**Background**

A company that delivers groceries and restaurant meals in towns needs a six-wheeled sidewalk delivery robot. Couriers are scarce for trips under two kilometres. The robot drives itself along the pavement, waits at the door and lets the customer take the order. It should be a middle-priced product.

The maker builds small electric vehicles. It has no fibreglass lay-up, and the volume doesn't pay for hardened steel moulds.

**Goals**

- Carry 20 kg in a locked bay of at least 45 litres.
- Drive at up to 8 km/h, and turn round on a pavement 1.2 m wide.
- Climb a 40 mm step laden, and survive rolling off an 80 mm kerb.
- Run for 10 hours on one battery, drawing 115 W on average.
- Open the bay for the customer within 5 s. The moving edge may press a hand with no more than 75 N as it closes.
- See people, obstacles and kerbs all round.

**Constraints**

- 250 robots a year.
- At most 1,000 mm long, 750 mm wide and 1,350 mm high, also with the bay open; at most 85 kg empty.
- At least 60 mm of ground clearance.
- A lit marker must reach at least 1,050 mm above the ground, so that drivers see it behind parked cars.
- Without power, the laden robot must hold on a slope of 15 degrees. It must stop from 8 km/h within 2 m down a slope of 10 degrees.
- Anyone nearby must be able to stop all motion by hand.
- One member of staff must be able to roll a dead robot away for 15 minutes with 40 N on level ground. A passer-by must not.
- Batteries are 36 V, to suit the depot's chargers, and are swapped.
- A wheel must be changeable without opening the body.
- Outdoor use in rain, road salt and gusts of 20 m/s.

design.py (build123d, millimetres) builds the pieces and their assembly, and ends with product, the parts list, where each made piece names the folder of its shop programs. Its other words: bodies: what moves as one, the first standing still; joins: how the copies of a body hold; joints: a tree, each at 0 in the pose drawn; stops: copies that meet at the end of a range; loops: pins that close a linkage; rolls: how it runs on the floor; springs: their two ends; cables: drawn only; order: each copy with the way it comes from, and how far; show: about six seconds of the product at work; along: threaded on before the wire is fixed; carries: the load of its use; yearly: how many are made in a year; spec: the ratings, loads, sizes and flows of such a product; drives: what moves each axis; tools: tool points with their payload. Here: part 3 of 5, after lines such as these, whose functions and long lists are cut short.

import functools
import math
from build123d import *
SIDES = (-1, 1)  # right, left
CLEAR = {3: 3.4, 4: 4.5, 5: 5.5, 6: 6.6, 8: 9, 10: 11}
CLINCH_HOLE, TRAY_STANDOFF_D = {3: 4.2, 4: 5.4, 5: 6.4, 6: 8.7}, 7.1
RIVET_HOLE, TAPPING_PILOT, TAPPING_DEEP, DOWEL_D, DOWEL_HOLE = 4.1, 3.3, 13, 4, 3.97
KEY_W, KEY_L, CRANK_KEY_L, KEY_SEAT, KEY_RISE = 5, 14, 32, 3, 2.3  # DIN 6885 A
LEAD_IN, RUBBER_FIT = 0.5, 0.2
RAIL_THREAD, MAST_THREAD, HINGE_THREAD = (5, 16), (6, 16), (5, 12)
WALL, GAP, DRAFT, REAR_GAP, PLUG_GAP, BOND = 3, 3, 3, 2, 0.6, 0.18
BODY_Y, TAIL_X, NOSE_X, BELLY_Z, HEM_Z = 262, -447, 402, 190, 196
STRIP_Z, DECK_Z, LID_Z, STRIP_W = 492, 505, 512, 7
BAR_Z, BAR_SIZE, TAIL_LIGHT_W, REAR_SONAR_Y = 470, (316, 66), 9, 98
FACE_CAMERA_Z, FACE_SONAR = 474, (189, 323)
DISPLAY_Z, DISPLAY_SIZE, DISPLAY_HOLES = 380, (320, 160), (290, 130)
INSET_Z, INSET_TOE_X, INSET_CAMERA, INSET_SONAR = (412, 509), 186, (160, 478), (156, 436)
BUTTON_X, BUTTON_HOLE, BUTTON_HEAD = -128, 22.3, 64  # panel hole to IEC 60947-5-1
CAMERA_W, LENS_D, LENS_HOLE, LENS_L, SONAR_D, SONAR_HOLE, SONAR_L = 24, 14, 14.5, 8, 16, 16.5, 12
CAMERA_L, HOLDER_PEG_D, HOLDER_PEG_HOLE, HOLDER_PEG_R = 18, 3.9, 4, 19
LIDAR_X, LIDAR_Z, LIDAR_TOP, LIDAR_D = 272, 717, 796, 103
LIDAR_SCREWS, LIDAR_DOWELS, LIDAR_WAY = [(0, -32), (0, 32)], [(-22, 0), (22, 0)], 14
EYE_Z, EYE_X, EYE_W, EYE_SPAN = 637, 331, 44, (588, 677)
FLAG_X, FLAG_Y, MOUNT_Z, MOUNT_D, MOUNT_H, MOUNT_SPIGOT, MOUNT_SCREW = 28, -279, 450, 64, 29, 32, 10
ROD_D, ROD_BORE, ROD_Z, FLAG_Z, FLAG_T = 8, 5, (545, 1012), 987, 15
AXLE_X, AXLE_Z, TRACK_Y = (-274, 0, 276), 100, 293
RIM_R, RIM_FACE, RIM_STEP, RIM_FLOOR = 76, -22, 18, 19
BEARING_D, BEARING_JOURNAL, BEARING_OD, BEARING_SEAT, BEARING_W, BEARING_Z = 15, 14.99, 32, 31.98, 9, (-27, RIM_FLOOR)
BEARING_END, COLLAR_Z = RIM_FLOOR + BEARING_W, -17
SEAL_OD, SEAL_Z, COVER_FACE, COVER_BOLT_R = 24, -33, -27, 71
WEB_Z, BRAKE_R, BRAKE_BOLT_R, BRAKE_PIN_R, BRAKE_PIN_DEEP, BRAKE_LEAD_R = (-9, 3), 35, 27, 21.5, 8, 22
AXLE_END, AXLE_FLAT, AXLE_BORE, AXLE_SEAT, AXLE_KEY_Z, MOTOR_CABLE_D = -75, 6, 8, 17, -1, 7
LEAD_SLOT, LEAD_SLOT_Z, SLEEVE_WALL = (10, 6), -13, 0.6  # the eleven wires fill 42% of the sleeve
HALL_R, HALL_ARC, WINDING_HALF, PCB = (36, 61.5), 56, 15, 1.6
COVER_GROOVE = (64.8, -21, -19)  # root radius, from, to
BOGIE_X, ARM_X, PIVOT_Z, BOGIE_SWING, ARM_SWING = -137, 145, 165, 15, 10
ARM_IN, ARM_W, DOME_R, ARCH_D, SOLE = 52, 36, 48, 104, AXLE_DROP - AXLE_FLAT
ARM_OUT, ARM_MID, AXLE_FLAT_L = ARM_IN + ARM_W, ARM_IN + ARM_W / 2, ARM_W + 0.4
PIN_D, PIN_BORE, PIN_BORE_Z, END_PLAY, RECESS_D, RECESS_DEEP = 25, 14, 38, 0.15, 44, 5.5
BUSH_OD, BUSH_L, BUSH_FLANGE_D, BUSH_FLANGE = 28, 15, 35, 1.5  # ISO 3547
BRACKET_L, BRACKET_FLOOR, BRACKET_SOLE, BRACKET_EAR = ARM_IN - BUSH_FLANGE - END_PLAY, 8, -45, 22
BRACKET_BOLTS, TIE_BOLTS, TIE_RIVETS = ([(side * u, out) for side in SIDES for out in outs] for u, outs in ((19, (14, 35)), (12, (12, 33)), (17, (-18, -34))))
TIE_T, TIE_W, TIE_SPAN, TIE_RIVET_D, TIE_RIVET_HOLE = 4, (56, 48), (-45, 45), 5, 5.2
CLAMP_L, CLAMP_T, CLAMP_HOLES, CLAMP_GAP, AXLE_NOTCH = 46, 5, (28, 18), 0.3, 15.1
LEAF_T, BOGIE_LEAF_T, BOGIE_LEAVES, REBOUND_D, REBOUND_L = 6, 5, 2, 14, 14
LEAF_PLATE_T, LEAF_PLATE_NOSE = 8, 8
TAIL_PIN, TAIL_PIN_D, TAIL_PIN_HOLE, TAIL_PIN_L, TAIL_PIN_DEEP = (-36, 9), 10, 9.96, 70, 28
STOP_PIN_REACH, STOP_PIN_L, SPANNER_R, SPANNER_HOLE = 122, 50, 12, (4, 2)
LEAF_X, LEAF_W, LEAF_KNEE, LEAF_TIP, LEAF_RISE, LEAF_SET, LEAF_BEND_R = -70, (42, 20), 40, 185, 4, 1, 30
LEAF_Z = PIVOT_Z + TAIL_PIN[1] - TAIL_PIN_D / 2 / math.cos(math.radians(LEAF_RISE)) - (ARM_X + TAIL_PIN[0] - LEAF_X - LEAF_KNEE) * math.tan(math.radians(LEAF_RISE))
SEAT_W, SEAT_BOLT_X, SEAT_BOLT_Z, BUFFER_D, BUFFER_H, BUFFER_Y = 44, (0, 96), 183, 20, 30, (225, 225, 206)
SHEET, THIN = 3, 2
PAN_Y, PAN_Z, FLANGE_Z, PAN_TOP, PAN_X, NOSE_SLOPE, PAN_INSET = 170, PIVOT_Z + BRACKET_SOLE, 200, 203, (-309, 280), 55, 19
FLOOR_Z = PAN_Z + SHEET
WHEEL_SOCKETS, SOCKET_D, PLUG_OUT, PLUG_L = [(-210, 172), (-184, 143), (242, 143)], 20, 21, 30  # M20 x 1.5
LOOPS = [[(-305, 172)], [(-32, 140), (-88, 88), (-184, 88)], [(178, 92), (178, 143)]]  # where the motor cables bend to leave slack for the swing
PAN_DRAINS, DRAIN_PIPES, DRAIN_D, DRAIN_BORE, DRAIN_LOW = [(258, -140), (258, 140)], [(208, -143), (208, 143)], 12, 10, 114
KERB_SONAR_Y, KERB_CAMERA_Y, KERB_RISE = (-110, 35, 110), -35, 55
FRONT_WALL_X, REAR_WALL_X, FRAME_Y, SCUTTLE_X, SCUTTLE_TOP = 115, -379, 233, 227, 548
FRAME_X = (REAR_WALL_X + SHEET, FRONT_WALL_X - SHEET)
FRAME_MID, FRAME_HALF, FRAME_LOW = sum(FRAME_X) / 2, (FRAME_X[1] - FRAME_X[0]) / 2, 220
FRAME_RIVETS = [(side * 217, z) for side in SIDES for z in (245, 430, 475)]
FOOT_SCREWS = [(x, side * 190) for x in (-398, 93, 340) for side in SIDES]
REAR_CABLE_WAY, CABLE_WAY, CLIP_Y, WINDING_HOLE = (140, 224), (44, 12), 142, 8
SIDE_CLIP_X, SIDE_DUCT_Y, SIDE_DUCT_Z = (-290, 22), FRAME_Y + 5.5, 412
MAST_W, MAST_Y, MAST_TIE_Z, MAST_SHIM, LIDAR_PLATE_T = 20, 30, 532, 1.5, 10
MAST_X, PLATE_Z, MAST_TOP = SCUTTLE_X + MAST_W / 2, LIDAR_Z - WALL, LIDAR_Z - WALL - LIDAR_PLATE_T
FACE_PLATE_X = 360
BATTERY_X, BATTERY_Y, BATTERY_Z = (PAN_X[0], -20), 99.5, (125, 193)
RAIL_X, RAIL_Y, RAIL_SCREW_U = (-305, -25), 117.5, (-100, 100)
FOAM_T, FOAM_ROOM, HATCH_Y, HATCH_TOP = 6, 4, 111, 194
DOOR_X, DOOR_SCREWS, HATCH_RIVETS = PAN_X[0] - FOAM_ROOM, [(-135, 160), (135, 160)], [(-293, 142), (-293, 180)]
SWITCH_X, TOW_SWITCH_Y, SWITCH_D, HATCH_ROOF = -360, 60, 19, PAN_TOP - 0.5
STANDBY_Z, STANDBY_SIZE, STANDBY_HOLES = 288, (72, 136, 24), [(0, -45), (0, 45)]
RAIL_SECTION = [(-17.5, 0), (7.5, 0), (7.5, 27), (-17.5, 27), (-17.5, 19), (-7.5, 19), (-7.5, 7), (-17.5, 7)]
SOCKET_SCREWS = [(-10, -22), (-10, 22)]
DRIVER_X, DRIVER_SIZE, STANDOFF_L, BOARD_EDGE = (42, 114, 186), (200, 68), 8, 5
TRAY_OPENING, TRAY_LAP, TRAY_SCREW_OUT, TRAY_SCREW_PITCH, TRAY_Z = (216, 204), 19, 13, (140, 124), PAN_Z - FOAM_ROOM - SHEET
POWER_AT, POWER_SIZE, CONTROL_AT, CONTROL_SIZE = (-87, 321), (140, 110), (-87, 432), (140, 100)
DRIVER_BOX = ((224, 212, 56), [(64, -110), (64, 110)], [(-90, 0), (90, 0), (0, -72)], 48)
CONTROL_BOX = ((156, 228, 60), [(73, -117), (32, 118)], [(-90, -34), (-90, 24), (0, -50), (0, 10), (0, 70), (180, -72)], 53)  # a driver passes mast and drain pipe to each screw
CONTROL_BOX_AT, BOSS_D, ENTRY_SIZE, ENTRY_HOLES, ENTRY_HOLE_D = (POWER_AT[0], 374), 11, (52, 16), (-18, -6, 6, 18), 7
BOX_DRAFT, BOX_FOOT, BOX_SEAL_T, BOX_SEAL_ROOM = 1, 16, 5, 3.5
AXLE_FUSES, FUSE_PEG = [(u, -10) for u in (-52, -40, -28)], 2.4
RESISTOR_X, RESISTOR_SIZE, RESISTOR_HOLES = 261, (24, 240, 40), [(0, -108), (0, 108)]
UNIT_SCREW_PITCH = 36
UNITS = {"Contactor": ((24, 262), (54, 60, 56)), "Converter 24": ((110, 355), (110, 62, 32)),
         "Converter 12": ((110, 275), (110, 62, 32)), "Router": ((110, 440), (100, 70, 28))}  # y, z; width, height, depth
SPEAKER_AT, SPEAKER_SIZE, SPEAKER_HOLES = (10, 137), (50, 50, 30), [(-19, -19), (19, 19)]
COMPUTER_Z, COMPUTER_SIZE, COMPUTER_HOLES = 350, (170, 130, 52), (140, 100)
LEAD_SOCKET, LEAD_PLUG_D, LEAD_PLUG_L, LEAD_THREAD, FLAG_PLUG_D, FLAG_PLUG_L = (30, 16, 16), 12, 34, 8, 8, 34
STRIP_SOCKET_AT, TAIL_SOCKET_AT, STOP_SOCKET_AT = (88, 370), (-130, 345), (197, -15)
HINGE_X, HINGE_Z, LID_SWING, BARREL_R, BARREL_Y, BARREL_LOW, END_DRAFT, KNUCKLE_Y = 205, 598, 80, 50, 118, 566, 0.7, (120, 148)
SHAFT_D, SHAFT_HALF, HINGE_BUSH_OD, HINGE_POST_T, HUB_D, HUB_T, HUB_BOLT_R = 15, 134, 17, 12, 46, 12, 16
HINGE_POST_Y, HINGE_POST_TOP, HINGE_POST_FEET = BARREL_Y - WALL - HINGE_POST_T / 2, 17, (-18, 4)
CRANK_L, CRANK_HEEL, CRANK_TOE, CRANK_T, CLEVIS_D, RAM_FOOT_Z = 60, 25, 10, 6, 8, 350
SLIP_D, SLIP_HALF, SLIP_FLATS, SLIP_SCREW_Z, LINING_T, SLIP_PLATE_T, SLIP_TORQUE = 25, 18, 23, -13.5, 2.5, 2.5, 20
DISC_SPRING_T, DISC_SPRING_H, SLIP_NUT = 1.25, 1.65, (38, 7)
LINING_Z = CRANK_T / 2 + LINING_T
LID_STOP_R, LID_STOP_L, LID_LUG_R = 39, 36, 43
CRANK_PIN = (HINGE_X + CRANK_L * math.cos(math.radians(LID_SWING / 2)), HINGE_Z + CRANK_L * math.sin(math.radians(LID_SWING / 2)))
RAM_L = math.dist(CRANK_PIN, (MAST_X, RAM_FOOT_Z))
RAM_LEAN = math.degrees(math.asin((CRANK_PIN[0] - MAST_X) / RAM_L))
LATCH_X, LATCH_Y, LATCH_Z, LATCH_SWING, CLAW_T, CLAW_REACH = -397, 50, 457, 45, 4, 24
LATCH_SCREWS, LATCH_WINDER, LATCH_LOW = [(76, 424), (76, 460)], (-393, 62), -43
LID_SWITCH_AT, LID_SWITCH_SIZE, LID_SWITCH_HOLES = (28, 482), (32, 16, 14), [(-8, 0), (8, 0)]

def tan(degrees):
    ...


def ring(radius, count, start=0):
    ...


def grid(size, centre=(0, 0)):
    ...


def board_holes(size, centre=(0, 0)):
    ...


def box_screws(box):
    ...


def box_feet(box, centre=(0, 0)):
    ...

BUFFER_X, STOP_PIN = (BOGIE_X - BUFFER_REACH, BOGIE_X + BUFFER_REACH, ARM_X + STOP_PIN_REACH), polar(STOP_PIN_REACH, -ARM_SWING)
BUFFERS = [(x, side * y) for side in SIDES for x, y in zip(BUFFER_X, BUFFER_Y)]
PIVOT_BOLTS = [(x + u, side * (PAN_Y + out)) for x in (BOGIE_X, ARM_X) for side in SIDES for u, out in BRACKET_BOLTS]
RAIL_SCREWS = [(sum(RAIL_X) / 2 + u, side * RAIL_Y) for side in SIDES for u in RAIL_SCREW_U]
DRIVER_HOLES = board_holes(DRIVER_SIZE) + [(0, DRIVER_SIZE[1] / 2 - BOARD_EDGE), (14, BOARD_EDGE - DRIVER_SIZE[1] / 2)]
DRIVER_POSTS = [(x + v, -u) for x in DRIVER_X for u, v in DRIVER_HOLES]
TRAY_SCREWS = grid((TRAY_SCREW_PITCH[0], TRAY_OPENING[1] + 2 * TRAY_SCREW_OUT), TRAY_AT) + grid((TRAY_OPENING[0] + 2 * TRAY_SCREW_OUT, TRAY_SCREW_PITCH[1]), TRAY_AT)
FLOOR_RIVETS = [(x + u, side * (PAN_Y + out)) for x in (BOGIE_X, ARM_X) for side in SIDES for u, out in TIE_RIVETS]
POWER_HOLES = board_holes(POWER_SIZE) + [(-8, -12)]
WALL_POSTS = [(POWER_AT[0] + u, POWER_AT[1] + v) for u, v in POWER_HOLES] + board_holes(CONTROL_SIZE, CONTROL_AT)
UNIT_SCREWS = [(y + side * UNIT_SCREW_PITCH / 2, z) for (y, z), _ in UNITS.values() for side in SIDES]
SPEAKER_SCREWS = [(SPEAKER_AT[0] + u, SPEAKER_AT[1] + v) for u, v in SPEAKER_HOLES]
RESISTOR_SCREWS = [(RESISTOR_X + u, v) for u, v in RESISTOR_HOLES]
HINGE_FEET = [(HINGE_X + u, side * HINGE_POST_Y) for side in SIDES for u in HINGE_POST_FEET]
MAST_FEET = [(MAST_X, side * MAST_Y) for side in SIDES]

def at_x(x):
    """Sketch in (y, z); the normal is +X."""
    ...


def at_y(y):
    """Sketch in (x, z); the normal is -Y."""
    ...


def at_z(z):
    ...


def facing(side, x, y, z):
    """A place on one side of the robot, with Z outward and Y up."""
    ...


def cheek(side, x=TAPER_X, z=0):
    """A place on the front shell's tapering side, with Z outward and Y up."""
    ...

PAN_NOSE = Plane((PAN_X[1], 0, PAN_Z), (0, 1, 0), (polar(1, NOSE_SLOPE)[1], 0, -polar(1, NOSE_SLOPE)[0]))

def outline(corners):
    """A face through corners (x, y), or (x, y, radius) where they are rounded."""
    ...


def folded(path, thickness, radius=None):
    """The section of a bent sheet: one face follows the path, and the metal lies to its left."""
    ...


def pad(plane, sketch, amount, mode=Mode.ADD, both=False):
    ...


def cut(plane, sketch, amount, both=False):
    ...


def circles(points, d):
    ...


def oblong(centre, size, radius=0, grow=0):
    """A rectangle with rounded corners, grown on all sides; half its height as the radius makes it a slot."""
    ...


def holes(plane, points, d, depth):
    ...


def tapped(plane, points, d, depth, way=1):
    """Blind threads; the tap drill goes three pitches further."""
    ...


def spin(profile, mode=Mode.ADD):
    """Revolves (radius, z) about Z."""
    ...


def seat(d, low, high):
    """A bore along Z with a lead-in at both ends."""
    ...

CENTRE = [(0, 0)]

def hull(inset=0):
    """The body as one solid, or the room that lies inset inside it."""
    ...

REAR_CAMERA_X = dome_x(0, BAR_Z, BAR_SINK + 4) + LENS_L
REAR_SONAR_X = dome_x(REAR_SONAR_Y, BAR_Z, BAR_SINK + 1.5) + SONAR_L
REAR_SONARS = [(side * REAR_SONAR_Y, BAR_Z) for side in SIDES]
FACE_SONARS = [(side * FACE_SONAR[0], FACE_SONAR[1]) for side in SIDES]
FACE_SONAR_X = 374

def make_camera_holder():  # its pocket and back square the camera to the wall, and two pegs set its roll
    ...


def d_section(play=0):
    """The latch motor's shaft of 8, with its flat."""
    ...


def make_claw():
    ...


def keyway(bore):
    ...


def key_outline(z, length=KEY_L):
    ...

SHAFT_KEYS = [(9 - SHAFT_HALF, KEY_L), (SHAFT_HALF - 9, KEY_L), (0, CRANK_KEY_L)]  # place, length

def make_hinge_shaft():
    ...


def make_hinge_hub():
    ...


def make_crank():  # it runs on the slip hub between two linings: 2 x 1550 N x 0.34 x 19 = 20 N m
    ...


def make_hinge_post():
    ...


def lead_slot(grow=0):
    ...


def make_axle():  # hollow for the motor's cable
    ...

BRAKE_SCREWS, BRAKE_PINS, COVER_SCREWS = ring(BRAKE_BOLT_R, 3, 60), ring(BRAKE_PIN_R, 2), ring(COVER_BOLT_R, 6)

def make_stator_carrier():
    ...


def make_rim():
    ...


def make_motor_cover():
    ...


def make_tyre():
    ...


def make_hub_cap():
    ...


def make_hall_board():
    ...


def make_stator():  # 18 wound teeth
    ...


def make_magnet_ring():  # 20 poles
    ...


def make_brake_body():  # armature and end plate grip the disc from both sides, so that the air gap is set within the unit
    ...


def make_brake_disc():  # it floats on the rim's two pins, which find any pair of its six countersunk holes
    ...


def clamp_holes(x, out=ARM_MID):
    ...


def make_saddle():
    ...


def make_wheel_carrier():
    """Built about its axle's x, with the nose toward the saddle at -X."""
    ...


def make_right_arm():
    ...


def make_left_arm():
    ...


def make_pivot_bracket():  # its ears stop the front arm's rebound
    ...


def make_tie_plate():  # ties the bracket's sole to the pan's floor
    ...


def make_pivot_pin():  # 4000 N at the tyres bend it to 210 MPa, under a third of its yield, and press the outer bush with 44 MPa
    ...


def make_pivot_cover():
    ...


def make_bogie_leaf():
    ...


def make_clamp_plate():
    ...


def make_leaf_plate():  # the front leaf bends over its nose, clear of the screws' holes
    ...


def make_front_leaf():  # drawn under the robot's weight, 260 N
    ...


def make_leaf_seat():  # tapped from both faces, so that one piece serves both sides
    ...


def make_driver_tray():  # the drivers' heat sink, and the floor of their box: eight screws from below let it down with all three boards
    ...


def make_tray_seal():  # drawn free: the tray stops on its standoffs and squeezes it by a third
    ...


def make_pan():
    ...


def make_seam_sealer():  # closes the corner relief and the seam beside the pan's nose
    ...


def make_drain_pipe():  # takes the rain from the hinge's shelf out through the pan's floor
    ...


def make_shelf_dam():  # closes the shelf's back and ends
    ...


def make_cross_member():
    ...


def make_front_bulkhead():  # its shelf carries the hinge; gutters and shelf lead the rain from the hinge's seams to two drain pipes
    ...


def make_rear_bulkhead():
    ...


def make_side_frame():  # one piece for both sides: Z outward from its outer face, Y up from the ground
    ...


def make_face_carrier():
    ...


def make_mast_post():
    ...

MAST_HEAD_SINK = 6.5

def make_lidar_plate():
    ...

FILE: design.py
def make_battery_rail():
    half = (RAIL_X[1] - RAIL_X[0]) / 2
    with BuildPart() as part:
        pad(at_x(0), outline(RAIL_SECTION), half, both=True)
        tapped(at_z(0), [(u, 0) for u in RAIL_SCREW_U], *RAIL_THREAD)
    return part.part


def make_hatch_frame():  # riveted into the pan's tail; its steel standoffs take the door's screws and stop the door
    face, half = PAN_X[0] + THIN, PAN_Y - SHEET
    with BuildPart() as part:
        pad(at_y(0), folded([(face, FLOOR_Z + 0.3), (face, HATCH_ROOF), (REAR_WALL_X - 6, HATCH_ROOF)], THIN), half - 0.5, both=True)
        for side in SIDES:
            cut(at_x(face), oblong((side * half, FLOOR_Z), (12, 2 * (HATCH_TOP + 1 - FLOOR_Z))), -THIN)
        pad(at_z(FLOOR_Z + 4), folded([(face + 24, half), (PAN_X[0], half), (PAN_X[0], -half), (face + 24, -half)], THIN), HATCH_TOP - FLOOR_Z - 5)
        cut(at_x(face), oblong((0, FLOOR_Z), (2 * HATCH_Y, 2 * (HATCH_TOP - FLOOR_Z)), 5), -THIN)
        holes(at_x(face), DOOR_SCREWS, CLINCH_HOLE[6], -THIN)
        cut(at_y(0), circles(HATCH_RIVETS, RIVET_HOLE), PAN_Y, both=True)
        holes(at_z(HATCH_ROOF), [(SWITCH_X, 0), (SWITCH_X, TOW_SWITCH_Y)], SWITCH_D + 0.2, -THIN)
    return part.part


def make_battery_door():  # its lower flange stiffens it and is its grip
    with BuildPart() as part:
        pad(at_y(0), folded([(DOOR_X - 20, PAN_Z - 8), (DOOR_X, PAN_Z - 8), (DOOR_X, HATCH_TOP + 5)], SHEET), DOOR_SCREWS[1][0] + 12, both=True)
        fillet(part.edges().filter_by(Axis.X).group_by(Axis.Z)[-1], 4)
        holes(at_x(DOOR_X), DOOR_SCREWS, CLEAR[6], -SHEET)
    return part.part


def make_door_pad():  # squeezed by a third, it seals the hatch all round, and its lower band keeps the battery on its socket
    with BuildPart() as part:
        pad(at_z(0), oblong((0, (PAN_Z + HATCH_TOP + 2) / 2), (2 * HATCH_Y + 18, HATCH_TOP + 6 - PAN_Z), 4), FOAM_T)
        cut(at_z(0), oblong((0, HATCH_TOP - 28), (2 * HATCH_Y, 52), 4), FOAM_T)
    return part.part


def entry_places(box):
    """In the middle of each cable entry, on the wall's outer face, with X outward."""
    size, _, entries, _ = box
    return [Rot(0, 0, way) * Pos(size[way // 90 % 2] / 2, along) * Rot(0, -BOX_DRAFT, 0) * Pos(0, 0, size[2] - ENTRY_SIZE[1] / 2) for way, along in entries]


def box_outline(box, grow=0):
    return oblong((0, 0), box[0][:2], 8, grow)


def entry_outline(grow=0, over=0):
    w, h = ENTRY_SIZE[0] / 2 + grow, ENTRY_SIZE[1] / 2
    return outline([(side * (w + (z - h) * tan(DRAFT)), z) for side in SIDES for z in (-h, h + over)[::side]])


def box_form(box, inset=0):
    with BuildPart() as form:
        extrude(box_outline(box, -inset), box[0][2], taper=BOX_DRAFT)
    return form.part


def boss_cores(box):
    with BuildPart() as cores:
        extrude(circles(box_screws(box), BOSS_D - 4.5), box[0][2] - 11, taper=BOX_DRAFT)
    return cores.part


def board_box(box):
    """Four walls, bedded in sealant on the sheet that carries the boards. The harness, with its plugs on, is laid into notches in their rim."""
    top = box[0][2] + BOX_SEAL_ROOM
    with BuildPart() as part:
        add(box_form(box))
        extrude(circles(box_screws(box), BOSS_D + 2), top, taper=BOX_DRAFT)
        extrude(circles(box_feet(box), BOSS_D - 2), BOX_FOOT, taper=BOX_DRAFT)
        add([box_form(box, WALL), boss_cores(box)], mode=Mode.SUBTRACT)
        extrude(at_z(box[0][2]) * box_outline(box, -1.5), BOX_SEAL_ROOM, taper=-BOX_DRAFT, mode=Mode.SUBTRACT)  # the seal runs past the bosses
        for points, z in ((box_screws(box), top), (box_feet(box), BOX_FOOT)):
            extrude(at_z(z) * circles(points, TAPPING_PILOT + 0.2), -BOX_FOOT, taper=0.6, mode=Mode.SUBTRACT)
        for place in entry_places(box):
            cut(Plane(place * at_x(0).location), entry_outline(over=1), WALL + 1, both=True)
    return part.part


def box_lid(box):
    with BuildPart() as part:
        pad(at_z(0), oblong((0, 0), (box[0][0], box[0][1] + 2 * BOSS_D), 6), SHEET)
        holes(at_z(0), box_screws(box), CLEAR[4], SHEET)
    return part.part


def box_seal(box):  # drawn free: the lid squeezes it by 30%
    with BuildPart() as part:
        pad(at_z(0), box_outline(box, -1.5) - oblong((0, 0), box[0][:2], grow=-9.5), -BOX_SEAL_T)
    return part.part


def make_driver_box():
    return board_box(DRIVER_BOX)


def make_control_box():
    return board_box(CONTROL_BOX)


def make_driver_box_lid():
    return box_lid(DRIVER_BOX)


def make_control_box_lid():
    return box_lid(CONTROL_BOX)


def bare_board(size, points=None):
    with BuildPart() as part:
        pad(at_z(0), oblong((0, 0), size, 3), PCB)
        holes(at_z(0), points or board_holes(size), 3.2, PCB)
    return part.part


def make_driver_board():  # two motor channels, for one axle
    return bare_board(DRIVER_SIZE, DRIVER_HOLES)


def make_power_board():
    with BuildPart() as part:
        add(bare_board(POWER_SIZE, POWER_HOLES))
        holes(at_z(0), AXLE_FUSES, FUSE_PEG, PCB)
    return part.part


def make_body_controller():
    return bare_board(CONTROL_SIZE)


# ---------------------------------------------------------------- bought parts

def turned(profile):
    with BuildPart() as part:
        spin(profile)
    return part.part


def tube(bore, d, length):
    return turned([(bore / 2, 0), (d / 2, 0), (d / 2, length), (bore / 2, length)])


@functools.cache
def screw(d, length, button=False):
    """ISO 4762, or ISO 7380 with the button head."""
    if button:
        head, high, key = {3: (5.7, 1.65, 2), 4: (7.6, 2.2, 2.5), 5: (9.5, 2.75, 3), 6: (10.5, 3.3, 4)}[d]
        top = [(head / 2, high * 0.15), (head * 0.42, high * 0.55), (key * 0.62, high)]
    else:
        head, high, key = {3: (5.5, 3, 2.5), 5: (8.5, 5, 4), 6: (10, 6, 5), 8: (13, 8, 6), 10: (16, 10, 8)}[d]
        top = [(head / 2, high * 0.9), (head * 0.45, high)]
    with BuildPart() as part:
        spin([(0, -length), (d / 2 - 0.4, -length), (d / 2, 0.4 - length), (d / 2, 0), (head / 2, 0), *top, (0, high)])
        with BuildSketch(at_z(high)):
            RegularPolygon(key / 2, 6, major_radius=False)
        extrude(amount=-0.55 * high, mode=Mode.SUBTRACT)
    return part.part


def tapping_screw(length):
    return turned([(0, -length), (0.4, -length), (2.1, 3.4 - length), (2.1, 0), (4, 0), (4, 2), (2.6, 3.5), (0, 3.5)])


def clinch_nut(d):
    (body, high), shank = {4: (7.9, 2), 5: (8.7, 2), 6: (11, 4)}[d], CLINCH_HOLE[d] / 2
    return turned([(d / 2, -0.9), (shank, -0.9), (shank, 0), (body / 2, 0), (body / 2, high), (d / 2, high)])


def rivet(grip, d=4):
    head = [(0, 0.6 * d), (0.55 * d, 0.45 * d), (0.875 * d, 0), (d / 2, 0)]
    return turned(head + [(r, -grip - z) for r, z in head[::-1]])


def flanged_bush(bore, d, length, flange_d, flange):
    return turned([(bore / 2 + 0.03, -length), (d / 2 + 0.03, -length), (d / 2 + 0.03, 0), (flange_d / 2, 0), (flange_d / 2, flange), (bore / 2 + 0.03, flange)])


def clevis_pin(grip):
    r, groove = CLEVIS_D / 2 - 0.03, grip + 0.2
    return turned([(0, 3), (6, 3), (6, 0), (r, 0), (r, -groove), (3, -groove), (3, -groove - 0.75), (r, -groove - 0.75), (r, -groove - 2.5), (3.4, -groove - 3), (0, -groove - 3)])


def e_clip():
    with BuildPart() as part:
        add(tube(6, 12, 0.7))
        cut(at_z(0), oblong((5, 0), (10, 5.2)), 1)
    return part.part


def parallel_key(length):
    with BuildPart() as part:
        pad(at_z(0), key_outline(0, length), KEY_W)
    return part.part


def slip_flats(play=0):
    return circles(CENTRE, SLIP_D + play) & oblong((0, 0), (2 * SLIP_D, SLIP_FLATS + play))


def slip_hub():
    r, flange = SLIP_D / 2, -LINING_Z - 4
    with BuildPart() as part:
        spin([(0, -SLIP_HALF), (16, -SLIP_HALF), (16, flange), (CRANK_HEEL, flange), (CRANK_HEEL, -LINING_Z), (r - 0.03, -LINING_Z), (r - 0.03, LINING_Z - 1), (0, LINING_Z - 1)])
        pad(at_z(LINING_Z - 1), slip_flats(), SLIP_HALF - LINING_Z + 1)
        seat(SHAFT_D + 0.03, -SLIP_HALF, SLIP_HALF)
        cut(at_z(0), keyway(SHAFT_D), SLIP_HALF, both=True)
        holes(at_x(0), [(0, SLIP_SCREW_Z)], 5, -20)
    return part.part


def slip_plate():
    with BuildPart() as part:
        pad(at_z(0), circles(CENTRE, 2 * CRANK_HEEL) - slip_flats(0.2), SLIP_PLATE_T)
    return part.part


def disc_spring():  # drawn as set
    bore, rise = SLIP_D / 2 + 0.2, DISC_SPRING_H - DISC_SPRING_T
    return turned([(bore, rise), (CRANK_HEEL - 1, 0), (CRANK_HEEL, 0), (CRANK_HEEL, DISC_SPRING_T), (bore + 1, DISC_SPRING_H), (bore, DISC_SPRING_H)])


def slip_nut():
    d, high = SLIP_NUT
    with BuildPart() as part:
        add(tube(SLIP_D, d, high))
        with PolarLocations(d / 2, 4):
            Box(4, 5, 3 * high, mode=Mode.SUBTRACT)
    return part.part


def slot_grommet():
    with BuildPart() as part:
        for z, grow, high in ((0, 2.5, 1.5), (0, 0.1, -SHEET), (-SHEET, 0.7, -1.5)):
            pad(at_z(z), oblong((0, 0), CABLE_WAY, CABLE_WAY[1] / 2, grow), high)
        cut(at_z(0), oblong((0, 0), CABLE_WAY, CABLE_WAY[1] / 2, -1.5), 10, both=True)
    return part.part


def blanking_grommet(d, wall=WALL, flange=2):
    r = d / 2
    return turned([(0, -flange), (r + 3, -flange), (r + 3, 0), (r + 0.4, 0), (r + 0.4, wall), (r + 1, wall), (r - 0.5, wall + 2), (r - 2, wall + 2), (r - 2, 0), (0, 0)])


def lead_sleeve():
    with BuildPart() as part:
        pad(at_y(-AXLE_BORE / 2), lead_slot(RUBBER_FIT / 2) - lead_slot(-SLEEVE_WALL), 7)
    return part.part


def cable_entry():  # its membranes close round the thinner cables and over the spare ways
    with BuildPart() as part:
        pad(at_x(0), entry_outline(RUBBER_FIT / 2), -WALL)
        for x in (0, -WALL - 2):
            pad(at_x(x), oblong((0, -1), (ENTRY_SIZE[0] + 4, ENTRY_SIZE[1] + 2)), 2)
        cut(at_x(0), circles([(u, 0) for u in ENTRY_HOLES], ENTRY_HOLE_D), 10, both=True)
    return part.part


def cable_clip():
    with BuildPart() as part:
        pad(at_x(0), oblong((0, -9), (38, 18), 2), 10, both=True)
        cut(at_x(0), oblong((0, -13), (34, 5), 2), 10, both=True)
        cut(at_x(0), oblong((0, -5.5), (34, 7), 1), 10, both=True)
    return part.part


def hexagon(flats, centre=(0, 0)):
    with BuildSketch() as sketch:
        with Locations(centre):
            RegularPolygon(flats / 2, 6, major_radius=False)
    return sketch.sketch


def wheel_socket():
    """Z outward from the pan's wall; it is put through from inside, with its tail and the tail's plugs on."""
    r = SOCKET_D / 2
    return turned([(0, -18), (9, -18), (9, -7), (12.5, -7), (12.5, -SHEET), (r, -SHEET), (r, 14), (7.5, 14), (7.5, 2), (0, 2)])


def wheel_plug():
    with BuildPart() as part:
        spin([(0, 3), (7, 3), (7.45, 4), (7.45, 14), (SOCKET_D / 2, 14), (SOCKET_D / 2, 6), (12, 6), (12, 15), (9, 15), (9, PLUG_OUT + 8, 4), (0, PLUG_OUT + 8)])
        pad(at_x(0), circles([(0, PLUG_OUT)], 11), PLUG_L)
    return part.part


def lead_socket():
    """Z out of its mouth; its foot faces -Y."""
    with BuildPart() as part:
        pad(at_z(0), oblong((0, 0), LEAD_SOCKET[1:], 1), -LEAD_SOCKET[0])
        holes(at_z(0), CENTRE, LEAD_PLUG_D, -LEAD_THREAD - 2)
    return part.part

def lead_plug():
    r = LEAD_PLUG_D / 2
    return turned([(0, -LEAD_THREAD), (r, -LEAD_THREAD), (r, 0), (7.25, 0), (7.25, 12), (r, 12), (5, LEAD_PLUG_L), (0, LEAD_PLUG_L)])


def flag_socket():
    """Z outward from the side frame; it is put through from inside."""
    r = FLAG_PLUG_D / 2
    return turned([(0, -8), (6, -8), (6, -THIN), (r, -THIN), (r, 14), (0, 14)])


def flag_plug():
    r = FLAG_PLUG_D / 2
    return turned([(r, 6), (5, 6), (5, FLAG_PLUG_L), (0, FLAG_PLUG_L), (0, 14), (r, 14)])


def key_switch():
    with BuildPart() as part:
        spin([(0, -2.5), (10, -2.5), (11.5, 0), (SWITCH_D / 2, 0), (SWITCH_D / 2, 12), (8.5, 12), (8.5, 22), (0, 22)])
        cut(at_z(-2.5), oblong((0, 0), (1.5, 7)), 8)
    return part.part


def ring_nut(d, flats, high):
    with BuildPart() as part:
        pad(at_z(0), hexagon(flats), high)
        holes(at_z(0), CENTRE, d, high)
    return part.part


def camera():
    with BuildPart() as part:
        pad(at_z(0), oblong((0, 0), (CAMERA_W, CAMERA_W), 3), -CAMERA_L)
        spin([(0, 0), (LENS_D / 2, 0), (LENS_D / 2, LENS_L), (5, LENS_L), (5, LENS_L - 1), (0, LENS_L)])
    return part.part


def boxed_unit(size, points):
    """A cased unit with M4 threads in its base."""
    with BuildPart() as part:
        pad(at_z(0), oblong((0, 0), size[:2], 5), size[2])
        chamfer(part.faces().sort_by(Axis.Z)[-1].edges(), 1.5)
        holes(at_z(0), points, 4, 10)
    return part.part


UNIT_HOLES = ring(UNIT_SCREW_PITCH / 2, 2)


def wall_unit(name):
    centre, size = UNITS[name]
    return at_x(FRONT_WALL_X).location * Pos(centre) * boxed_unit(size, UNIT_HOLES)


def speaker():
    with BuildPart() as part:
        add(boxed_unit(SPEAKER_SIZE, SPEAKER_HOLES))
        spin([(0, 0), (19, 0), (19, 2), (7, 8), (0, 6)], Mode.SUBTRACT)
    return part.part


def computer():
    with BuildPart() as part:
        add(boxed_unit(COMPUTER_SIZE, grid(COMPUTER_HOLES)))
        with BuildSketch(at_z(COMPUTER_SIZE[2])):
            with GridLocations(9, 0, 16, 1):
                Rectangle(5, COMPUTER_SIZE[1])
        extrude(amount=-12, mode=Mode.SUBTRACT)
    return part.part


def led_matrix():
    with BuildPart() as part:
        pad(at_z(0), oblong((0, 0), DISPLAY_HOLES, grow=8) - oblong((0, 0), DISPLAY_HOLES, grow=-8), 8)
        pad(at_z(8), oblong((0, 0), DISPLAY_SIZE), 14)
        holes(at_z(0), grid(DISPLAY_HOLES), 4, 10)
    return part.part


SOCKET_NOSE = ((0, 152), (44, 20))


def battery():
    (back, front), (low, high) = BATTERY_X, BATTERY_Z
    with BuildPart() as part:
        pad(at_x(back), oblong((0, (low + high) / 2), (2 * BATTERY_Y, high - low), 4), front - back)
        ribs = [at_x(x) * oblong((0, FLOOR_Z + 12.75), (2 * BATTERY_Y + 20, 11.5), grow=grow) for x, grow in ((back, 0), (front - 20, 0), (front - 2, -4))]
        loft(ribs, ruled=True)  # the ribs' tapered noses find the rails
        cut(at_x(front), oblong(*SOCKET_NOSE, 4, 0.3), -11)
        cut(at_x(back), oblong((0, 158), (100, 22), 8), 18)
        cut(at_x(back + 4), oblong((0, 165), (100, 36), 8), 14)  # fingers hook behind the lip
    return part.part


def battery_socket():
    with BuildPart() as part:
        pad(at_z(FLOOR_Z), oblong((BATTERY_X[1] + 10, 0), (20, 60), 2), 48)
        pad(at_x(BATTERY_X[1]), oblong(*SOCKET_NOSE, 4), -10)
        holes(at_z(FLOOR_Z), SOCKET_SCREWS, 5, 16)
    return part.part


def ram_body():
    with BuildPart() as part:
        pad(at_y(0), oblong((0, 5), (20, 30), 9), MAST_Y - MAST_W / 2 - 0.2, both=True)
        pad(at_z(14), oblong((20, 0), (76, 38), 19), 30)
        pad(at_z(44), circles(CENTRE, 32), 122)
        pad(at_z(44), circles([(38, 0)], 36), 76)
        holes(at_z(166), CENTRE, 20.1, -116)
        cut(at_y(0), circles(CENTRE, CLEVIS_D + 0.05), 30, both=True)
    return part.part


def ram_rod():
    with BuildPart() as part:
        pad(at_y(0), outline([(-10, -42), (10, -42), (10, 10, 9), (-10, 10, 9)]), 13, both=True)
        pad(at_z(-42), circles(CENTRE, 20), -115)
        cut(at_z(-37), oblong((0, 0), (30, CRANK_T + 0.4)), 50)
        cut(at_y(0), circles(CENTRE, CLEVIS_D + 0.05), 30, both=True)
    return part.part


LATCH_HOLES = [(z - LATCH_Z, LATCH_Y + CLAW_T / 2 - y) for y, z in LATCH_SCREWS]
LATCH_BACK = REAR_WALL_X - LATCH_X


def latch_motor():
    with BuildPart() as part:
        pad(at_z(-4), oblong((0, LATCH_LOW + 28), (2 * LATCH_BACK, 56), 3), -40)
        holes(at_z(-4), CENTRE, 10.05, -12)
        cut(at_y(LATCH_LOW), hexagon(5, (LATCH_WINDER[0] - LATCH_X, LATCH_Y + CLAW_T / 2 - LATCH_WINDER[1])), -6)
        holes(at_x(LATCH_BACK), LATCH_HOLES, 4, -10)
    return part.part


def latch_shaft():
    with BuildPart() as part:
        spin([(0, -15), (5, -15), (5, -3.9), (6, -3.9), (6, 0), (0, 0)])
        pad(at_z(0), d_section(), CLAW_T - 0.2)
        holes(at_z(CLAW_T), CENTRE, 5, -13)
    return part.part


LIDAR_H = LIDAR_TOP - LIDAR_Z


def lidar_body():
    r = LIDAR_D / 2
    with BuildPart() as part:
        spin([(0, 0), (r, 0), (r, 2), (38, 2), (38, 12), (15, 12), (15, LIDAR_H - 10), (r, LIDAR_H - 10), (r, LIDAR_H, 2.5), (0, LIDAR_H)])
        holes(at_z(0), LIDAR_SCREWS, 5, 9)
        holes(at_z(0), LIDAR_DOWELS, 4.05, 6)
    return part.part


def button_body():
    return turned([(0, -36), (10, -36), (10, -14), (11, -14), (11, 0), (15, 0), (15, 8), (6.05, 8), (6.05, 2), (8.1, 2), (8.1, -4), (0, -4)])


def button_head():
    r = BUTTON_HEAD / 2
    seam = [(r, 19.2), (r - 0.8, 19.8), (r, 20.4)]
    return turned([(0, 0), (8, 0), (8, 2), (6, 2), (6, 12), (16, 12), (16, 7), (r - 8, 7, 3), (r, 16, 6), *seam, (r, 27, 7), (12, 31, 30), (0, 31)])


def flag_foot():
    seat_z = ROD_Z[0] - MOUNT_Z - MOUNT_D / 2 - 2
    return turned([(2.5, -16), (6, -16), (6, 0), (9, 0), (11, 14, 20), (10.5, 44, 20), (6.5, 60), (6, 88), (4.05, 88), (4.05, seat_z), (2.5, seat_z)])


def slab(size, radius):
    with BuildPart() as part:
        pad(at_z(0), oblong((0, 0), size[:2], radius), size[2])
    return part.part


# ---------------------------------------------------------------- places

def aim(point, way):
    return Plane(point, z_dir=way).location


def on(plane, points, flip=False):
    return [plane.location * Pos(p) * Rot(180 * flip, 0, 0) for p in points]


def socket_on(point, up, way):
    """The mouth of a lead socket that stands on that point and opens that way."""
    up, way = Vector(up), Vector(way)
    return Plane(Vector(point) + up * LEAD_SOCKET[2] / 2 + way * LEAD_SOCKET[0] / 2, up.cross(way), way).location


def arm_pins(at):
    return [facing(side, ARM_X + at[0], PAN_Y + ARM_IN + TAIL_PIN_DEEP - 2, PIVOT_Z + at[1]) * FLIP for side in SIDES]


FLIP = Rot(180, 0, 0)
WHEELS = [facing(side, x, TRACK_Y, AXLE_Z) for side in SIDES for x in AXLE_X]
KEYED = [wheel * Rot(0, 0, -90) for wheel in WHEELS]
BOGIES, ARMS = ([facing(side, x, PAN_Y, PIVOT_Z) for side in SIDES] for x in (BOGIE_X, ARM_X))
PIVOTS = BOGIES + ARMS
FRAMES = [facing(side, FRAME_MID, FRAME_Y, 0) for side in SIDES]
ARM_Y, LEAF_Y, SOLE_Z = PAN_Y + ARM_MID, PAN_Y + SEAT_W / 2, PIVOT_Z + SOLE
CLAMPS = [Pos(x, side * y, z - CLAMP_T) for side in SIDES for x, y, z in
          [*((x, ARM_Y, SOLE_Z - BOGIE_LEAVES * BOGIE_LEAF_T) for x in (AXLE_X[0], BOGIE_X, AXLE_X[1])), (AXLE_X[2], ARM_Y, SOLE_Z)]]
LEAF_PLATES = [Pos(LEAF_X, side * LEAF_Y, LEAF_Z - LEAF_T - LEAF_PLATE_T) for side in SIDES]
AXLE_CLAMPS, LEAF_CLAMPS = CLAMPS[3::4], [*CLAMPS[:3], LEAF_PLATES[0], *CLAMPS[4:7], LEAF_PLATES[1]]
SOCKETS = [facing(side, x, PAN_Y, z) for side in SIDES for x, z in WHEEL_SOCKETS]
WHEEL_PLUGS = [Plane((x, side * PAN_Y, z), (u - x, 0, v - z), (0, side, 0)).location for side in SIDES for (x, z), (*_, (u, v)) in zip(WHEEL_SOCKETS, LOOPS)]
HINGE = facing(-1, HINGE_X, 0, HINGE_Z)
HINGE_ENDS = [HINGE, HINGE * FLIP]
RAM = Pos(MAST_X, 0, RAM_FOOT_Z) * Rot(0, RAM_LEAN, 0)
FOOT_GRIP, EYE_GRIP = 2 * MAST_Y + MAST_W, 26
FOOT_PIN, EYE_PIN = facing(-1, MAST_X, FOOT_GRIP / 2, RAM_FOOT_Z), facing(-1, CRANK_PIN[0], EYE_GRIP / 2, CRANK_PIN[1])
LATCH = facing(-1, LATCH_X, -LATCH_Y - CLAW_T / 2, LATCH_Z)
CLAW = LATCH * Rot(0, 0, LATCH_SWING)
BOARD_X, BOARD_Z = FRAME_X[1] + STANDOFF_L, TRAY_Z + STANDOFF_L
DRIVERS = [Pos(x, 0, BOARD_Z) * Rot(0, 0, -90) for x in DRIVER_X]
POWER, CONTROL = on(at_x(BOARD_X), [POWER_AT, CONTROL_AT])
BOXES = [(DRIVER_BOX, Pos(DRIVER_X[1], 0, FLOOR_Z)), (CONTROL_BOX, *on(at_x(FRONT_WALL_X), [CONTROL_BOX_AT]))]
BOX_LIDS = [place * Pos(0, 0, box[0][2] + BOX_SEAL_ROOM) for box, place in BOXES]
BOX_SCREWS = [place * at for box, place in BOXES for at in on(at_z(-SHEET), box_feet(box), True) + on(at_z(box[0][2] + BOX_SEAL_ROOM + SHEET), box_screws(box))]
ENTRIES = [place * at for box, place in BOXES for at in entry_places(box)]
SWITCH, TOW_SWITCH = (Pos(SWITCH_X, y, HATCH_ROOF - THIN) for y in (0, TOW_SWITCH_Y))
STANDBY, LID_SWITCH = on(at_x(REAR_WALL_X), [(0, STANDBY_Z), LID_SWITCH_AT], True)
STRIP_SOCKETS = [socket_on((STRIP_SOCKET_AT[0], side * FRAME_Y, STRIP_SOCKET_AT[1]), (0, side, 0), (0, 0, -1)) for side in SIDES]
TAIL_SOCKET, STOP_SOCKET = socket_on((REAR_WALL_X, *TAIL_SOCKET_AT), (-1, 0, 0), (0, 1, 0)), socket_on((*STOP_SOCKET_AT, DECK_Z), (0, 0, 1), (0, -1, 0))
FLAG_SOCKET = facing(-1, FLAG_X, FRAME_Y, MOUNT_Z)
CAMERAS = [*(cheek(side, *INSET_CAMERA) * Pos(0, 0, -LENS_L - 1) for side in SIDES), *on(at_x(NOSE_X - 2 * WALL - BOND - 0.22), [(0, FACE_CAMERA_Z)]),
           *on(at_x(EYE_X - LENS_L), [(0, EYE_Z)]), *on(at_x(REAR_CAMERA_X), [(0, BAR_Z)], True), *on(PAN_NOSE.offset(-SHEET), [(KERB_CAMERA_Y, KERB_RISE)])]
SONARS = [*(cheek(side, *INSET_SONAR) * Pos(0, 0, -SONAR_L) for side in SIDES), *on(at_x(FACE_SONAR_X), FACE_SONARS),
          *on(at_x(REAR_SONAR_X), REAR_SONARS, True), *on(PAN_NOSE.offset(-SHEET), [(y, KERB_RISE) for y in KERB_SONAR_Y])]
ANTENNA = cheek(1, 285, 440)
BUTTON_AT, BUTTON_UP = hull().find_intersection_points(Axis((BUTTON_X, 0, LIDAR_TOP), (0, 0, -1)))[0]
BUTTON = aim(BUTTON_AT, BUTTON_UP)

if __name__ == "__main__":
    def copies(part, places):
        return [place * part for place in places]

    def within(places, *inner):
        return [place * spot for place in places for spot in inner]

    assembly = Compound(children=[
        Pos() * make_pan(),  # Pan-1
        *copies(make_cross_member(), [Pos(x, 0, PAN_TOP) for x in (BOGIE_X, ARM_X)]),  # Cross member
        Pos() * make_front_bulkhead(),  # Front bulkhead-1
        Pos() * make_rear_bulkhead(),  # Rear bulkhead-1
        *copies(make_side_frame(), FRAMES),  # Side frame
        Pos() * make_face_carrier(),  # Face carrier-1
        *copies(make_mast_post(), [Pos(p) for p in MAST_FEET]),  # Mast post
        *copies(tube(CLEAR[6], MAST_W, MAST_SHIM), on(at_z(FLOOR_Z), MAST_FEET)),  # Mast shim
        *copies(make_seam_sealer(), [Pos(0, side * (PAN_Y - SHEET - 6)) for side in SIDES]),  # Seam sealer
        *copies(make_drain_pipe(), [Pos(p) for p in DRAIN_PIPES]),  # Drain pipe
        Pos() * make_shelf_dam(),  # Shelf dam-1
        Pos(LIDAR_X, 0, PLATE_Z) * make_lidar_plate(),  # Lidar plate-1
        *copies(rivet(SHEET + THIN), on(at_x(FRONT_WALL_X), FRAME_RIVETS) + on(at_x(REAR_WALL_X), FRAME_RIVETS, True)),  # Frame rivet
        *copies(rivet(SHEET + THIN), [facing(side, x, PAN_Y, z) for side in SIDES for x, z in HATCH_RIVETS]),  # Hatch rivet
        *copies(clinch_nut(6), on(at_z(FLANGE_Z), FOOT_SCREWS, True) + on(at_z(PAN_TOP), BUFFERS)),  # Pan nut
        *copies(screw(6, 12, True), on(at_z(PAN_TOP + SHEET), FOOT_SCREWS[:4]) + on(at_z(PAN_TOP + THIN), FOOT_SCREWS[4:])),  # Frame screw
        *copies(screw(6, 16), on(at_z(PAN_Z), MAST_FEET, True) + on(at_z(PLATE_Z - MAST_HEAD_SINK), MAST_FEET)),  # Mast screw
        *copies(screw(5, 16, True), on(at_x(SCUTTLE_X - SHEET), [(y, MAST_TIE_Z) for _, y in MAST_FEET], True)),  # Mast tie screw

        *copies(make_axle(), WHEELS),  # Axle
        *copies(parallel_key(KEY_L), within(WHEELS, *on(at_y(KEY_SEAT - AXLE_SEAT / 2), [(0, AXLE_KEY_Z)]))),  # Axle key
        *copies(lead_sleeve(), WHEELS),  # Lead sleeve
        *copies(tube(MOTOR_CABLE_D, AXLE_BORE - 0.02, 15), within(WHEELS, Pos(0, 0, AXLE_END))),  # Cable potting
        *copies(make_stator_carrier(), KEYED),  # Stator carrier
        *copies(make_stator(), WHEELS),  # Stator
        *copies(make_hall_board(), within(WHEELS, Pos(0, 0, -WINDING_HALF - PCB))),  # Hall board
        *copies(make_brake_body(), KEYED),  # Brake body
        *copies(screw(3, 16), within(KEYED, *on(at_z(WEB_Z[0]), BRAKE_SCREWS, True))),  # Brake screw
        *copies(make_brake_disc(), WHEELS),  # Brake disc
        *copies(tube(0, DOWEL_D, 10), within(WHEELS, *on(at_z(RIM_FLOOR - 4), BRAKE_PINS))),  # Brake pin
        *copies(tube(BEARING_D, 20.4, BEARING_W), within(WHEELS, *(Pos(0, 0, z) for z in BEARING_Z))),  # Bearing inner ring
        *copies(tube(20.9, BEARING_OD, BEARING_W), within(WHEELS, *(Pos(0, 0, z) for z in BEARING_Z))),  # Bearing outer ring
        *copies(tube(15.2, 20, COLLAR_Z - BEARING_Z[0] - BEARING_W), within(WHEELS, Pos(0, 0, BEARING_Z[0] + BEARING_W))),  # Wave washer
        *copies(make_rim(), WHEELS),  # Rim
        *copies(make_magnet_ring(), WHEELS),  # Magnet ring
        *copies(make_motor_cover(), WHEELS),  # Motor cover
        *copies(Torus(65.25, 0.75), within(WHEELS, Pos(0, 0, sum(COVER_GROOVE[1:]) / 2))),  # Cover seal
        *copies(tube(BEARING_D, SEAL_OD + RUBBER_FIT, 5), within(WHEELS, Pos(0, 0, SEAL_Z + LEAD_IN))),  # Shaft seal
        *copies(screw(4, 12, True), within(WHEELS, *on(at_z(COVER_FACE), COVER_SCREWS, True))),  # Cover screw
        *copies(make_tyre(), WHEELS),  # Tyre
        *copies(make_hub_cap(), WHEELS),  # Hub cap

        *copies(make_pivot_bracket(), PIVOTS),  # Pivot bracket
        *copies(screw(8, 20), on(at_z(PAN_TOP + SHEET), PIVOT_BOLTS)),  # Bracket screw
        *copies(make_tie_plate(), within(PIVOTS, at_y(BRACKET_SOLE).location)),  # Tie plate
        *copies(rivet(SHEET + TIE_T, TIE_RIVET_D), on(at_z(FLOOR_Z), FLOOR_RIVETS)),  # Tie rivet
        *copies(screw(8, 20), within(PIVOTS, *on(at_y(BRACKET_SOLE - TIE_T), TIE_BOLTS))),  # Tie screw
        *copies(make_pivot_pin(), PIVOTS),  # Pivot pin
        *copies(screw(10, 25), within(PIVOTS, Pos(0, 0, -SHEET) * FLIP)),  # Pivot screw
        *copies(flanged_bush(PIN_D, BUSH_OD, BUSH_L, BUSH_FLANGE_D, BUSH_FLANGE), within(PIVOTS, Pos(0, 0, ARM_IN) * FLIP, Pos(0, 0, ARM_OUT - RECESS_DEEP))),  # Pivot bush
        *copies(make_pivot_cover(), PIVOTS),  # Pivot cover
        *copies(make_saddle(), BOGIES),  # Saddle
        *copies(make_bogie_leaf(), [Pos(BOGIE_X, side * ARM_Y, SOLE_Z - (k + 1) * BOGIE_LEAF_T) for side in SIDES for k in range(BOGIE_LEAVES)]),  # Bogie leaf
        *copies(make_wheel_carrier(), [Pos(0, side * ARM_Y, 0) * facing(way, x, 0, PIVOT_Z) for side in SIDES for way, x in zip((1, -1), AXLE_X)]),  # Wheel carrier
        ARMS[0] * make_right_arm(),  # Right arm-1
        ARMS[1] * make_left_arm(),  # Left arm-1
        *copies(tube(0, TAIL_PIN_D, TAIL_PIN_L), arm_pins(TAIL_PIN)),  # Tail pin
        *copies(tube(TAIL_PIN_D - RUBBER_FIT, REBOUND_D, REBOUND_L), within(arm_pins(TAIL_PIN), Pos(0, 0, TAIL_PIN_DEEP - 2))),  # Rebound sleeve
        *copies(tube(0, TAIL_PIN_D, STOP_PIN_L), arm_pins(STOP_PIN)),  # Stop pin
        *copies(make_leaf_seat(), [at_y(side * LEAF_Y).location * Pos(LEAF_X, LEAF_Z) for side in SIDES]),  # Leaf seat
        *copies(screw(8, 20), [facing(side, LEAF_X + u, PAN_Y - SHEET, SEAT_BOLT_Z) * FLIP for side in SIDES for u in SEAT_BOLT_X]),  # Seat screw
        *copies(make_front_leaf(), [Pos(LEAF_X, side * LEAF_Y, LEAF_Z) for side in SIDES]),  # Front leaf spring
        *copies(make_clamp_plate(), CLAMPS),  # Clamp plate
        *copies(make_leaf_plate(), LEAF_PLATES),  # Leaf plate
        *copies(screw(6, 20), within(AXLE_CLAMPS, *on(at_z(0), clamp_holes(0, 0), True))),  # Clamp screw
        *copies(screw(6, 25), within(LEAF_CLAMPS, *on(at_z(0), clamp_holes(0, 0), True))),  # Leaf screw
        *copies(turned([(0, 10), (3, 10), (3, 0), (BUFFER_D / 2, 0), (BUFFER_D / 2, -BUFFER_H), (0, -BUFFER_H)]), on(at_z(FLANGE_Z), BUFFERS)),  # Buffer
        *copies(wheel_socket(), SOCKETS),  # Wheel socket
        *copies(ring_nut(SOCKET_D, 24, 4), SOCKETS),  # Socket nut
        *copies(wheel_plug(), WHEEL_PLUGS),  # Wheel plug
        *copies(cable_clip(), [Pos(x, side * CLIP_Y, PAN_TOP) for x in (BOGIE_X, ARM_X) for side in SIDES] + [facing(-1, x, FRAME_Y, SIDE_DUCT_Z) * FLIP for x in SIDE_CLIP_X]),  # Cable clip
        at_x(FRAME_X[0]).location * Pos(REAR_CABLE_WAY) * slot_grommet(),  # Slot grommet-1
        *copies(lead_socket(), [*STRIP_SOCKETS, TAIL_SOCKET]),  # Lead socket
        *copies(lead_plug(), [*STRIP_SOCKETS, TAIL_SOCKET]),  # Lead plug
        STOP_SOCKET * lead_socket(),  # Stop socket-1
        STOP_SOCKET * lead_plug(),  # Stop plug-1

        *copies(make_battery_rail(), [Pos(sum(RAIL_X) / 2, side * RAIL_Y, FLOOR_Z) * Rot(0, 0, 90 - 90 * side) for side in SIDES]),  # Battery rail
        *copies(screw(5, 16, True), on(at_z(PAN_Z), RAIL_SCREWS + SOCKET_SCREWS, True)),  # Floor screw
        Pos() * battery(),  # Battery-1
        Pos() * battery_socket(),  # Battery socket-1
        Pos() * make_battery_door(),  # Battery door-1
        at_x(DOOR_X).location * make_door_pad(),  # Door pad-1
        *copies(screw(6, 12, True), on(at_x(DOOR_X - SHEET), DOOR_SCREWS, True)),  # Door screw
        Pos() * make_hatch_frame(),  # Hatch frame-1
        *copies(tube(6, CLINCH_HOLE[6], THIN + FOAM_ROOM), on(at_x(PAN_X[0] + THIN), DOOR_SCREWS, True)),  # Door standoff
        SWITCH * key_switch(),  # Key switch-1
        TOW_SWITCH * key_switch(),  # Tow switch-1
        *copies(ring_nut(SWITCH_D, 22, 4), within([SWITCH, TOW_SWITCH], Pos(0, 0, THIN))),  # Key switch nut
        STANDBY * boxed_unit(STANDBY_SIZE, STANDBY_HOLES),  # Standby battery-1
        Pos(RESISTOR_X, 0, FLOOR_Z) * boxed_unit(RESISTOR_SIZE, RESISTOR_HOLES),  # Dump resistor-1
        BOXES[0][1] * make_driver_box(),  # Driver box-1
        BOXES[1][1] * make_control_box(),  # Control box-1
        BOX_LIDS[0] * make_driver_box_lid(),  # Driver box lid-1
        BOX_LIDS[1] * make_control_box_lid(),  # Control box lid-1
        BOX_LIDS[0] * box_seal(DRIVER_BOX),  # Driver box seal-1
        BOX_LIDS[1] * box_seal(CONTROL_BOX),  # Control box seal-1
        *copies(cable_entry(), ENTRIES),  # Cable entry
        *copies(tapping_screw(16), BOX_SCREWS),  # Box screw
        Pos(0, 0, TRAY_Z) * make_driver_tray(),  # Driver tray-1
        Pos(0, 0, TRAY_Z + SHEET) * make_tray_seal(),  # Tray seal-1
        *copies(tube(4, TRAY_STANDOFF_D, SHEET + FOAM_ROOM), on(at_z(FLOOR_Z), TRAY_SCREWS, True)),  # Tray standoff
        *copies(screw(4, 8, True), on(at_z(TRAY_Z), TRAY_SCREWS, True)),  # Tray screw
        *copies(make_driver_board(), DRIVERS),  # Driver board
        *copies(slab((48, 166, STANDOFF_L - SHEET + 1), 2), [Pos(x, 0, TRAY_Z + SHEET) for x in DRIVER_X]),  # Thermal pad
        POWER * make_power_board(),  # Power board-1
        CONTROL * make_body_controller(),  # Body controller-1
        *copies(tube(3, CLINCH_HOLE[3], STANDOFF_L), on(at_z(TRAY_Z), DRIVER_POSTS) + on(at_x(FRAME_X[1]), WALL_POSTS)),  # Standoff
        *copies(screw(3, 6, True), on(at_z(BOARD_Z + PCB), DRIVER_POSTS) + on(at_x(BOARD_X + PCB), WALL_POSTS)),  # Board screw
        wall_unit("Contactor"),  # Contactor-1
        Pos(*SPEAKER_AT, FLOOR_Z) * speaker(),  # Speaker-1
        wall_unit("Converter 24"),  # Converter 24 V-1
        wall_unit("Converter 12"),  # Converter 12 V-1
        wall_unit("Router"),  # Router-1
        at_x(FACE_PLATE_X - THIN).location * Pos(0, COMPUTER_Z) * FLIP * computer(),  # Computer-1
        at_x(FACE_PLATE_X).location * Pos(0, DISPLAY_Z) * led_matrix(),  # Display-1
        *copies(screw(4, 10, True), on(at_x(FRAME_X[1]), UNIT_SCREWS, True) + on(at_z(PAN_Z), SPEAKER_SCREWS + RESISTOR_SCREWS, True)),  # Unit screw
        *copies(screw(4, 10, True), on(at_x(FACE_PLATE_X), grid(COMPUTER_HOLES, (0, COMPUTER_Z))) + on(at_x(FACE_PLATE_X - THIN), grid(DISPLAY_HOLES, (0, DISPLAY_Z)), True)),  # Face screw
        *copies(camera(), CAMERAS),  # Camera
        *copies(make_camera_holder(), CAMERAS[2::3]),  # Camera holder
        *copies(turned([(0, -14), (11, -14), (11, 0), (SONAR_D / 2, 0), (SONAR_D / 2, SONAR_L, 1), (0, SONAR_L)]), SONARS),  # Ultrasonic sensor
        ANTENNA * Pos(0, 0, -WALL) * FLIP * slab((60, 60, 12), 8),  # Antenna-1
        Pos(LIDAR_X, 0, LIDAR_Z) * lidar_body(),  # Lidar body-1
        Pos(LIDAR_X, 0, LIDAR_Z) * turned([(38.3, 2.2), (50.5, 2.2), (50.5, LIDAR_H - 10.2), (15.05, LIDAR_H - 10.2), (15.05, 12.2), (38.3, 12.2)]),  # Lidar rotor-1
        *copies(screw(5, 20), within([Pos(LIDAR_X, 0)], *on(at_z(MAST_TOP), LIDAR_SCREWS, True))),  # Lidar screw
        *copies(tube(0, DOWEL_D, 16), within([Pos(LIDAR_X, 0)], *on(at_z(PLATE_Z - 8), LIDAR_DOWELS))),  # Lidar dowel

        *copies(make_hinge_post(), [HINGE * Pos(0, 0, -side * HINGE_POST_Y) for side in SIDES]),  # Hinge post

        *copies(screw(5, 12, True), on(at_z(DECK_Z - SHEET), HINGE_FEET, True)),  # Post screw
        *copies(flanged_bush(SHAFT_D, HINGE_BUSH_OD, 11, 23, 1), within(HINGE_ENDS, Pos(0, 0, BARREL_Y - WALL))),  # Hinge bush
        HINGE * make_hinge_shaft(),  # Hinge shaft-1
        *copies(parallel_key(KEY_L), within([HINGE], *on(at_x(SHAFT_D / 2 - KEY_SEAT), [(0, z) for z, _ in SHAFT_KEYS[:2]]))),  # Hinge key
        HINGE * at_x(SHAFT_D / 2 - KEY_SEAT).location * parallel_key(CRANK_KEY_L),  # Crank key-1
        HINGE * make_crank(),  # Crank-1
        HINGE * slip_hub(),  # Slip hub-1
        *copies(tube(SLIP_D + 0.1, 2 * CRANK_HEEL, LINING_T), within(HINGE_ENDS, Pos(0, 0, CRANK_T / 2))),  # Slip lining
        HINGE * Pos(0, 0, LINING_Z) * slip_plate(),  # Slip plate-1
        HINGE * Pos(0, 0, LINING_Z + SLIP_PLATE_T) * disc_spring(),  # Disc spring-1
        HINGE * Pos(0, 0, LINING_Z + SLIP_PLATE_T + DISC_SPRING_H) * slip_nut(),  # Slip nut-1
        HINGE * aim((-SHAFT_D / 2 - 8, 0, SLIP_SCREW_Z), (-1, 0, 0)) * turned([(0, 0), (2.5, 0), (2.5, -7.2), (1.7, -8), (0, -8)]),  # Crank screw-1
        *copies(tube(0, TAIL_PIN_D, LID_STOP_L), [facing(side, HINGE_X, HINGE_POST_Y - HINGE_POST_T / 2, HINGE_Z - LID_STOP_R) for side in SIDES]),  # Lid stop
        *copies(make_hinge_hub(), within(HINGE_ENDS, Pos(0, 0, SHAFT_HALF))),  # Hinge hub
        *copies(screw(5, 12, True), within(HINGE_ENDS, *on(at_z(SHAFT_HALF + SHEET), ring(HUB_BOLT_R, 2) + CENTRE))),  # Hub screw
        RAM * ram_body(),  # Lid actuator-1
        RAM * Pos(0, 0, RAM_L) * ram_rod(),  # Actuator rod-1
        FOOT_PIN * clevis_pin(FOOT_GRIP),  # Foot pin-1
        EYE_PIN * clevis_pin(EYE_GRIP),  # Crank pin-1
        *copies(e_clip(), [FOOT_PIN * Pos(0, 0, -FOOT_GRIP - 0.92), EYE_PIN * Pos(0, 0, -EYE_GRIP - 0.92)]),  # Pin clip
        LATCH * latch_motor(),  # Latch motor-1
        CLAW * latch_shaft(),  # Latch shaft-1
        CLAW * make_claw(),  # Claw-1
        CLAW * Pos(0, 0, CLAW_T) * screw(5, 10, True),  # Claw screw-1
        *copies(screw(4, 10, True), on(at_x(FRAME_X[0]), LATCH_SCREWS)),  # Latch screw
        LID_SWITCH * boxed_unit(LID_SWITCH_SIZE, LID_SWITCH_HOLES),  # Lid sensor-1
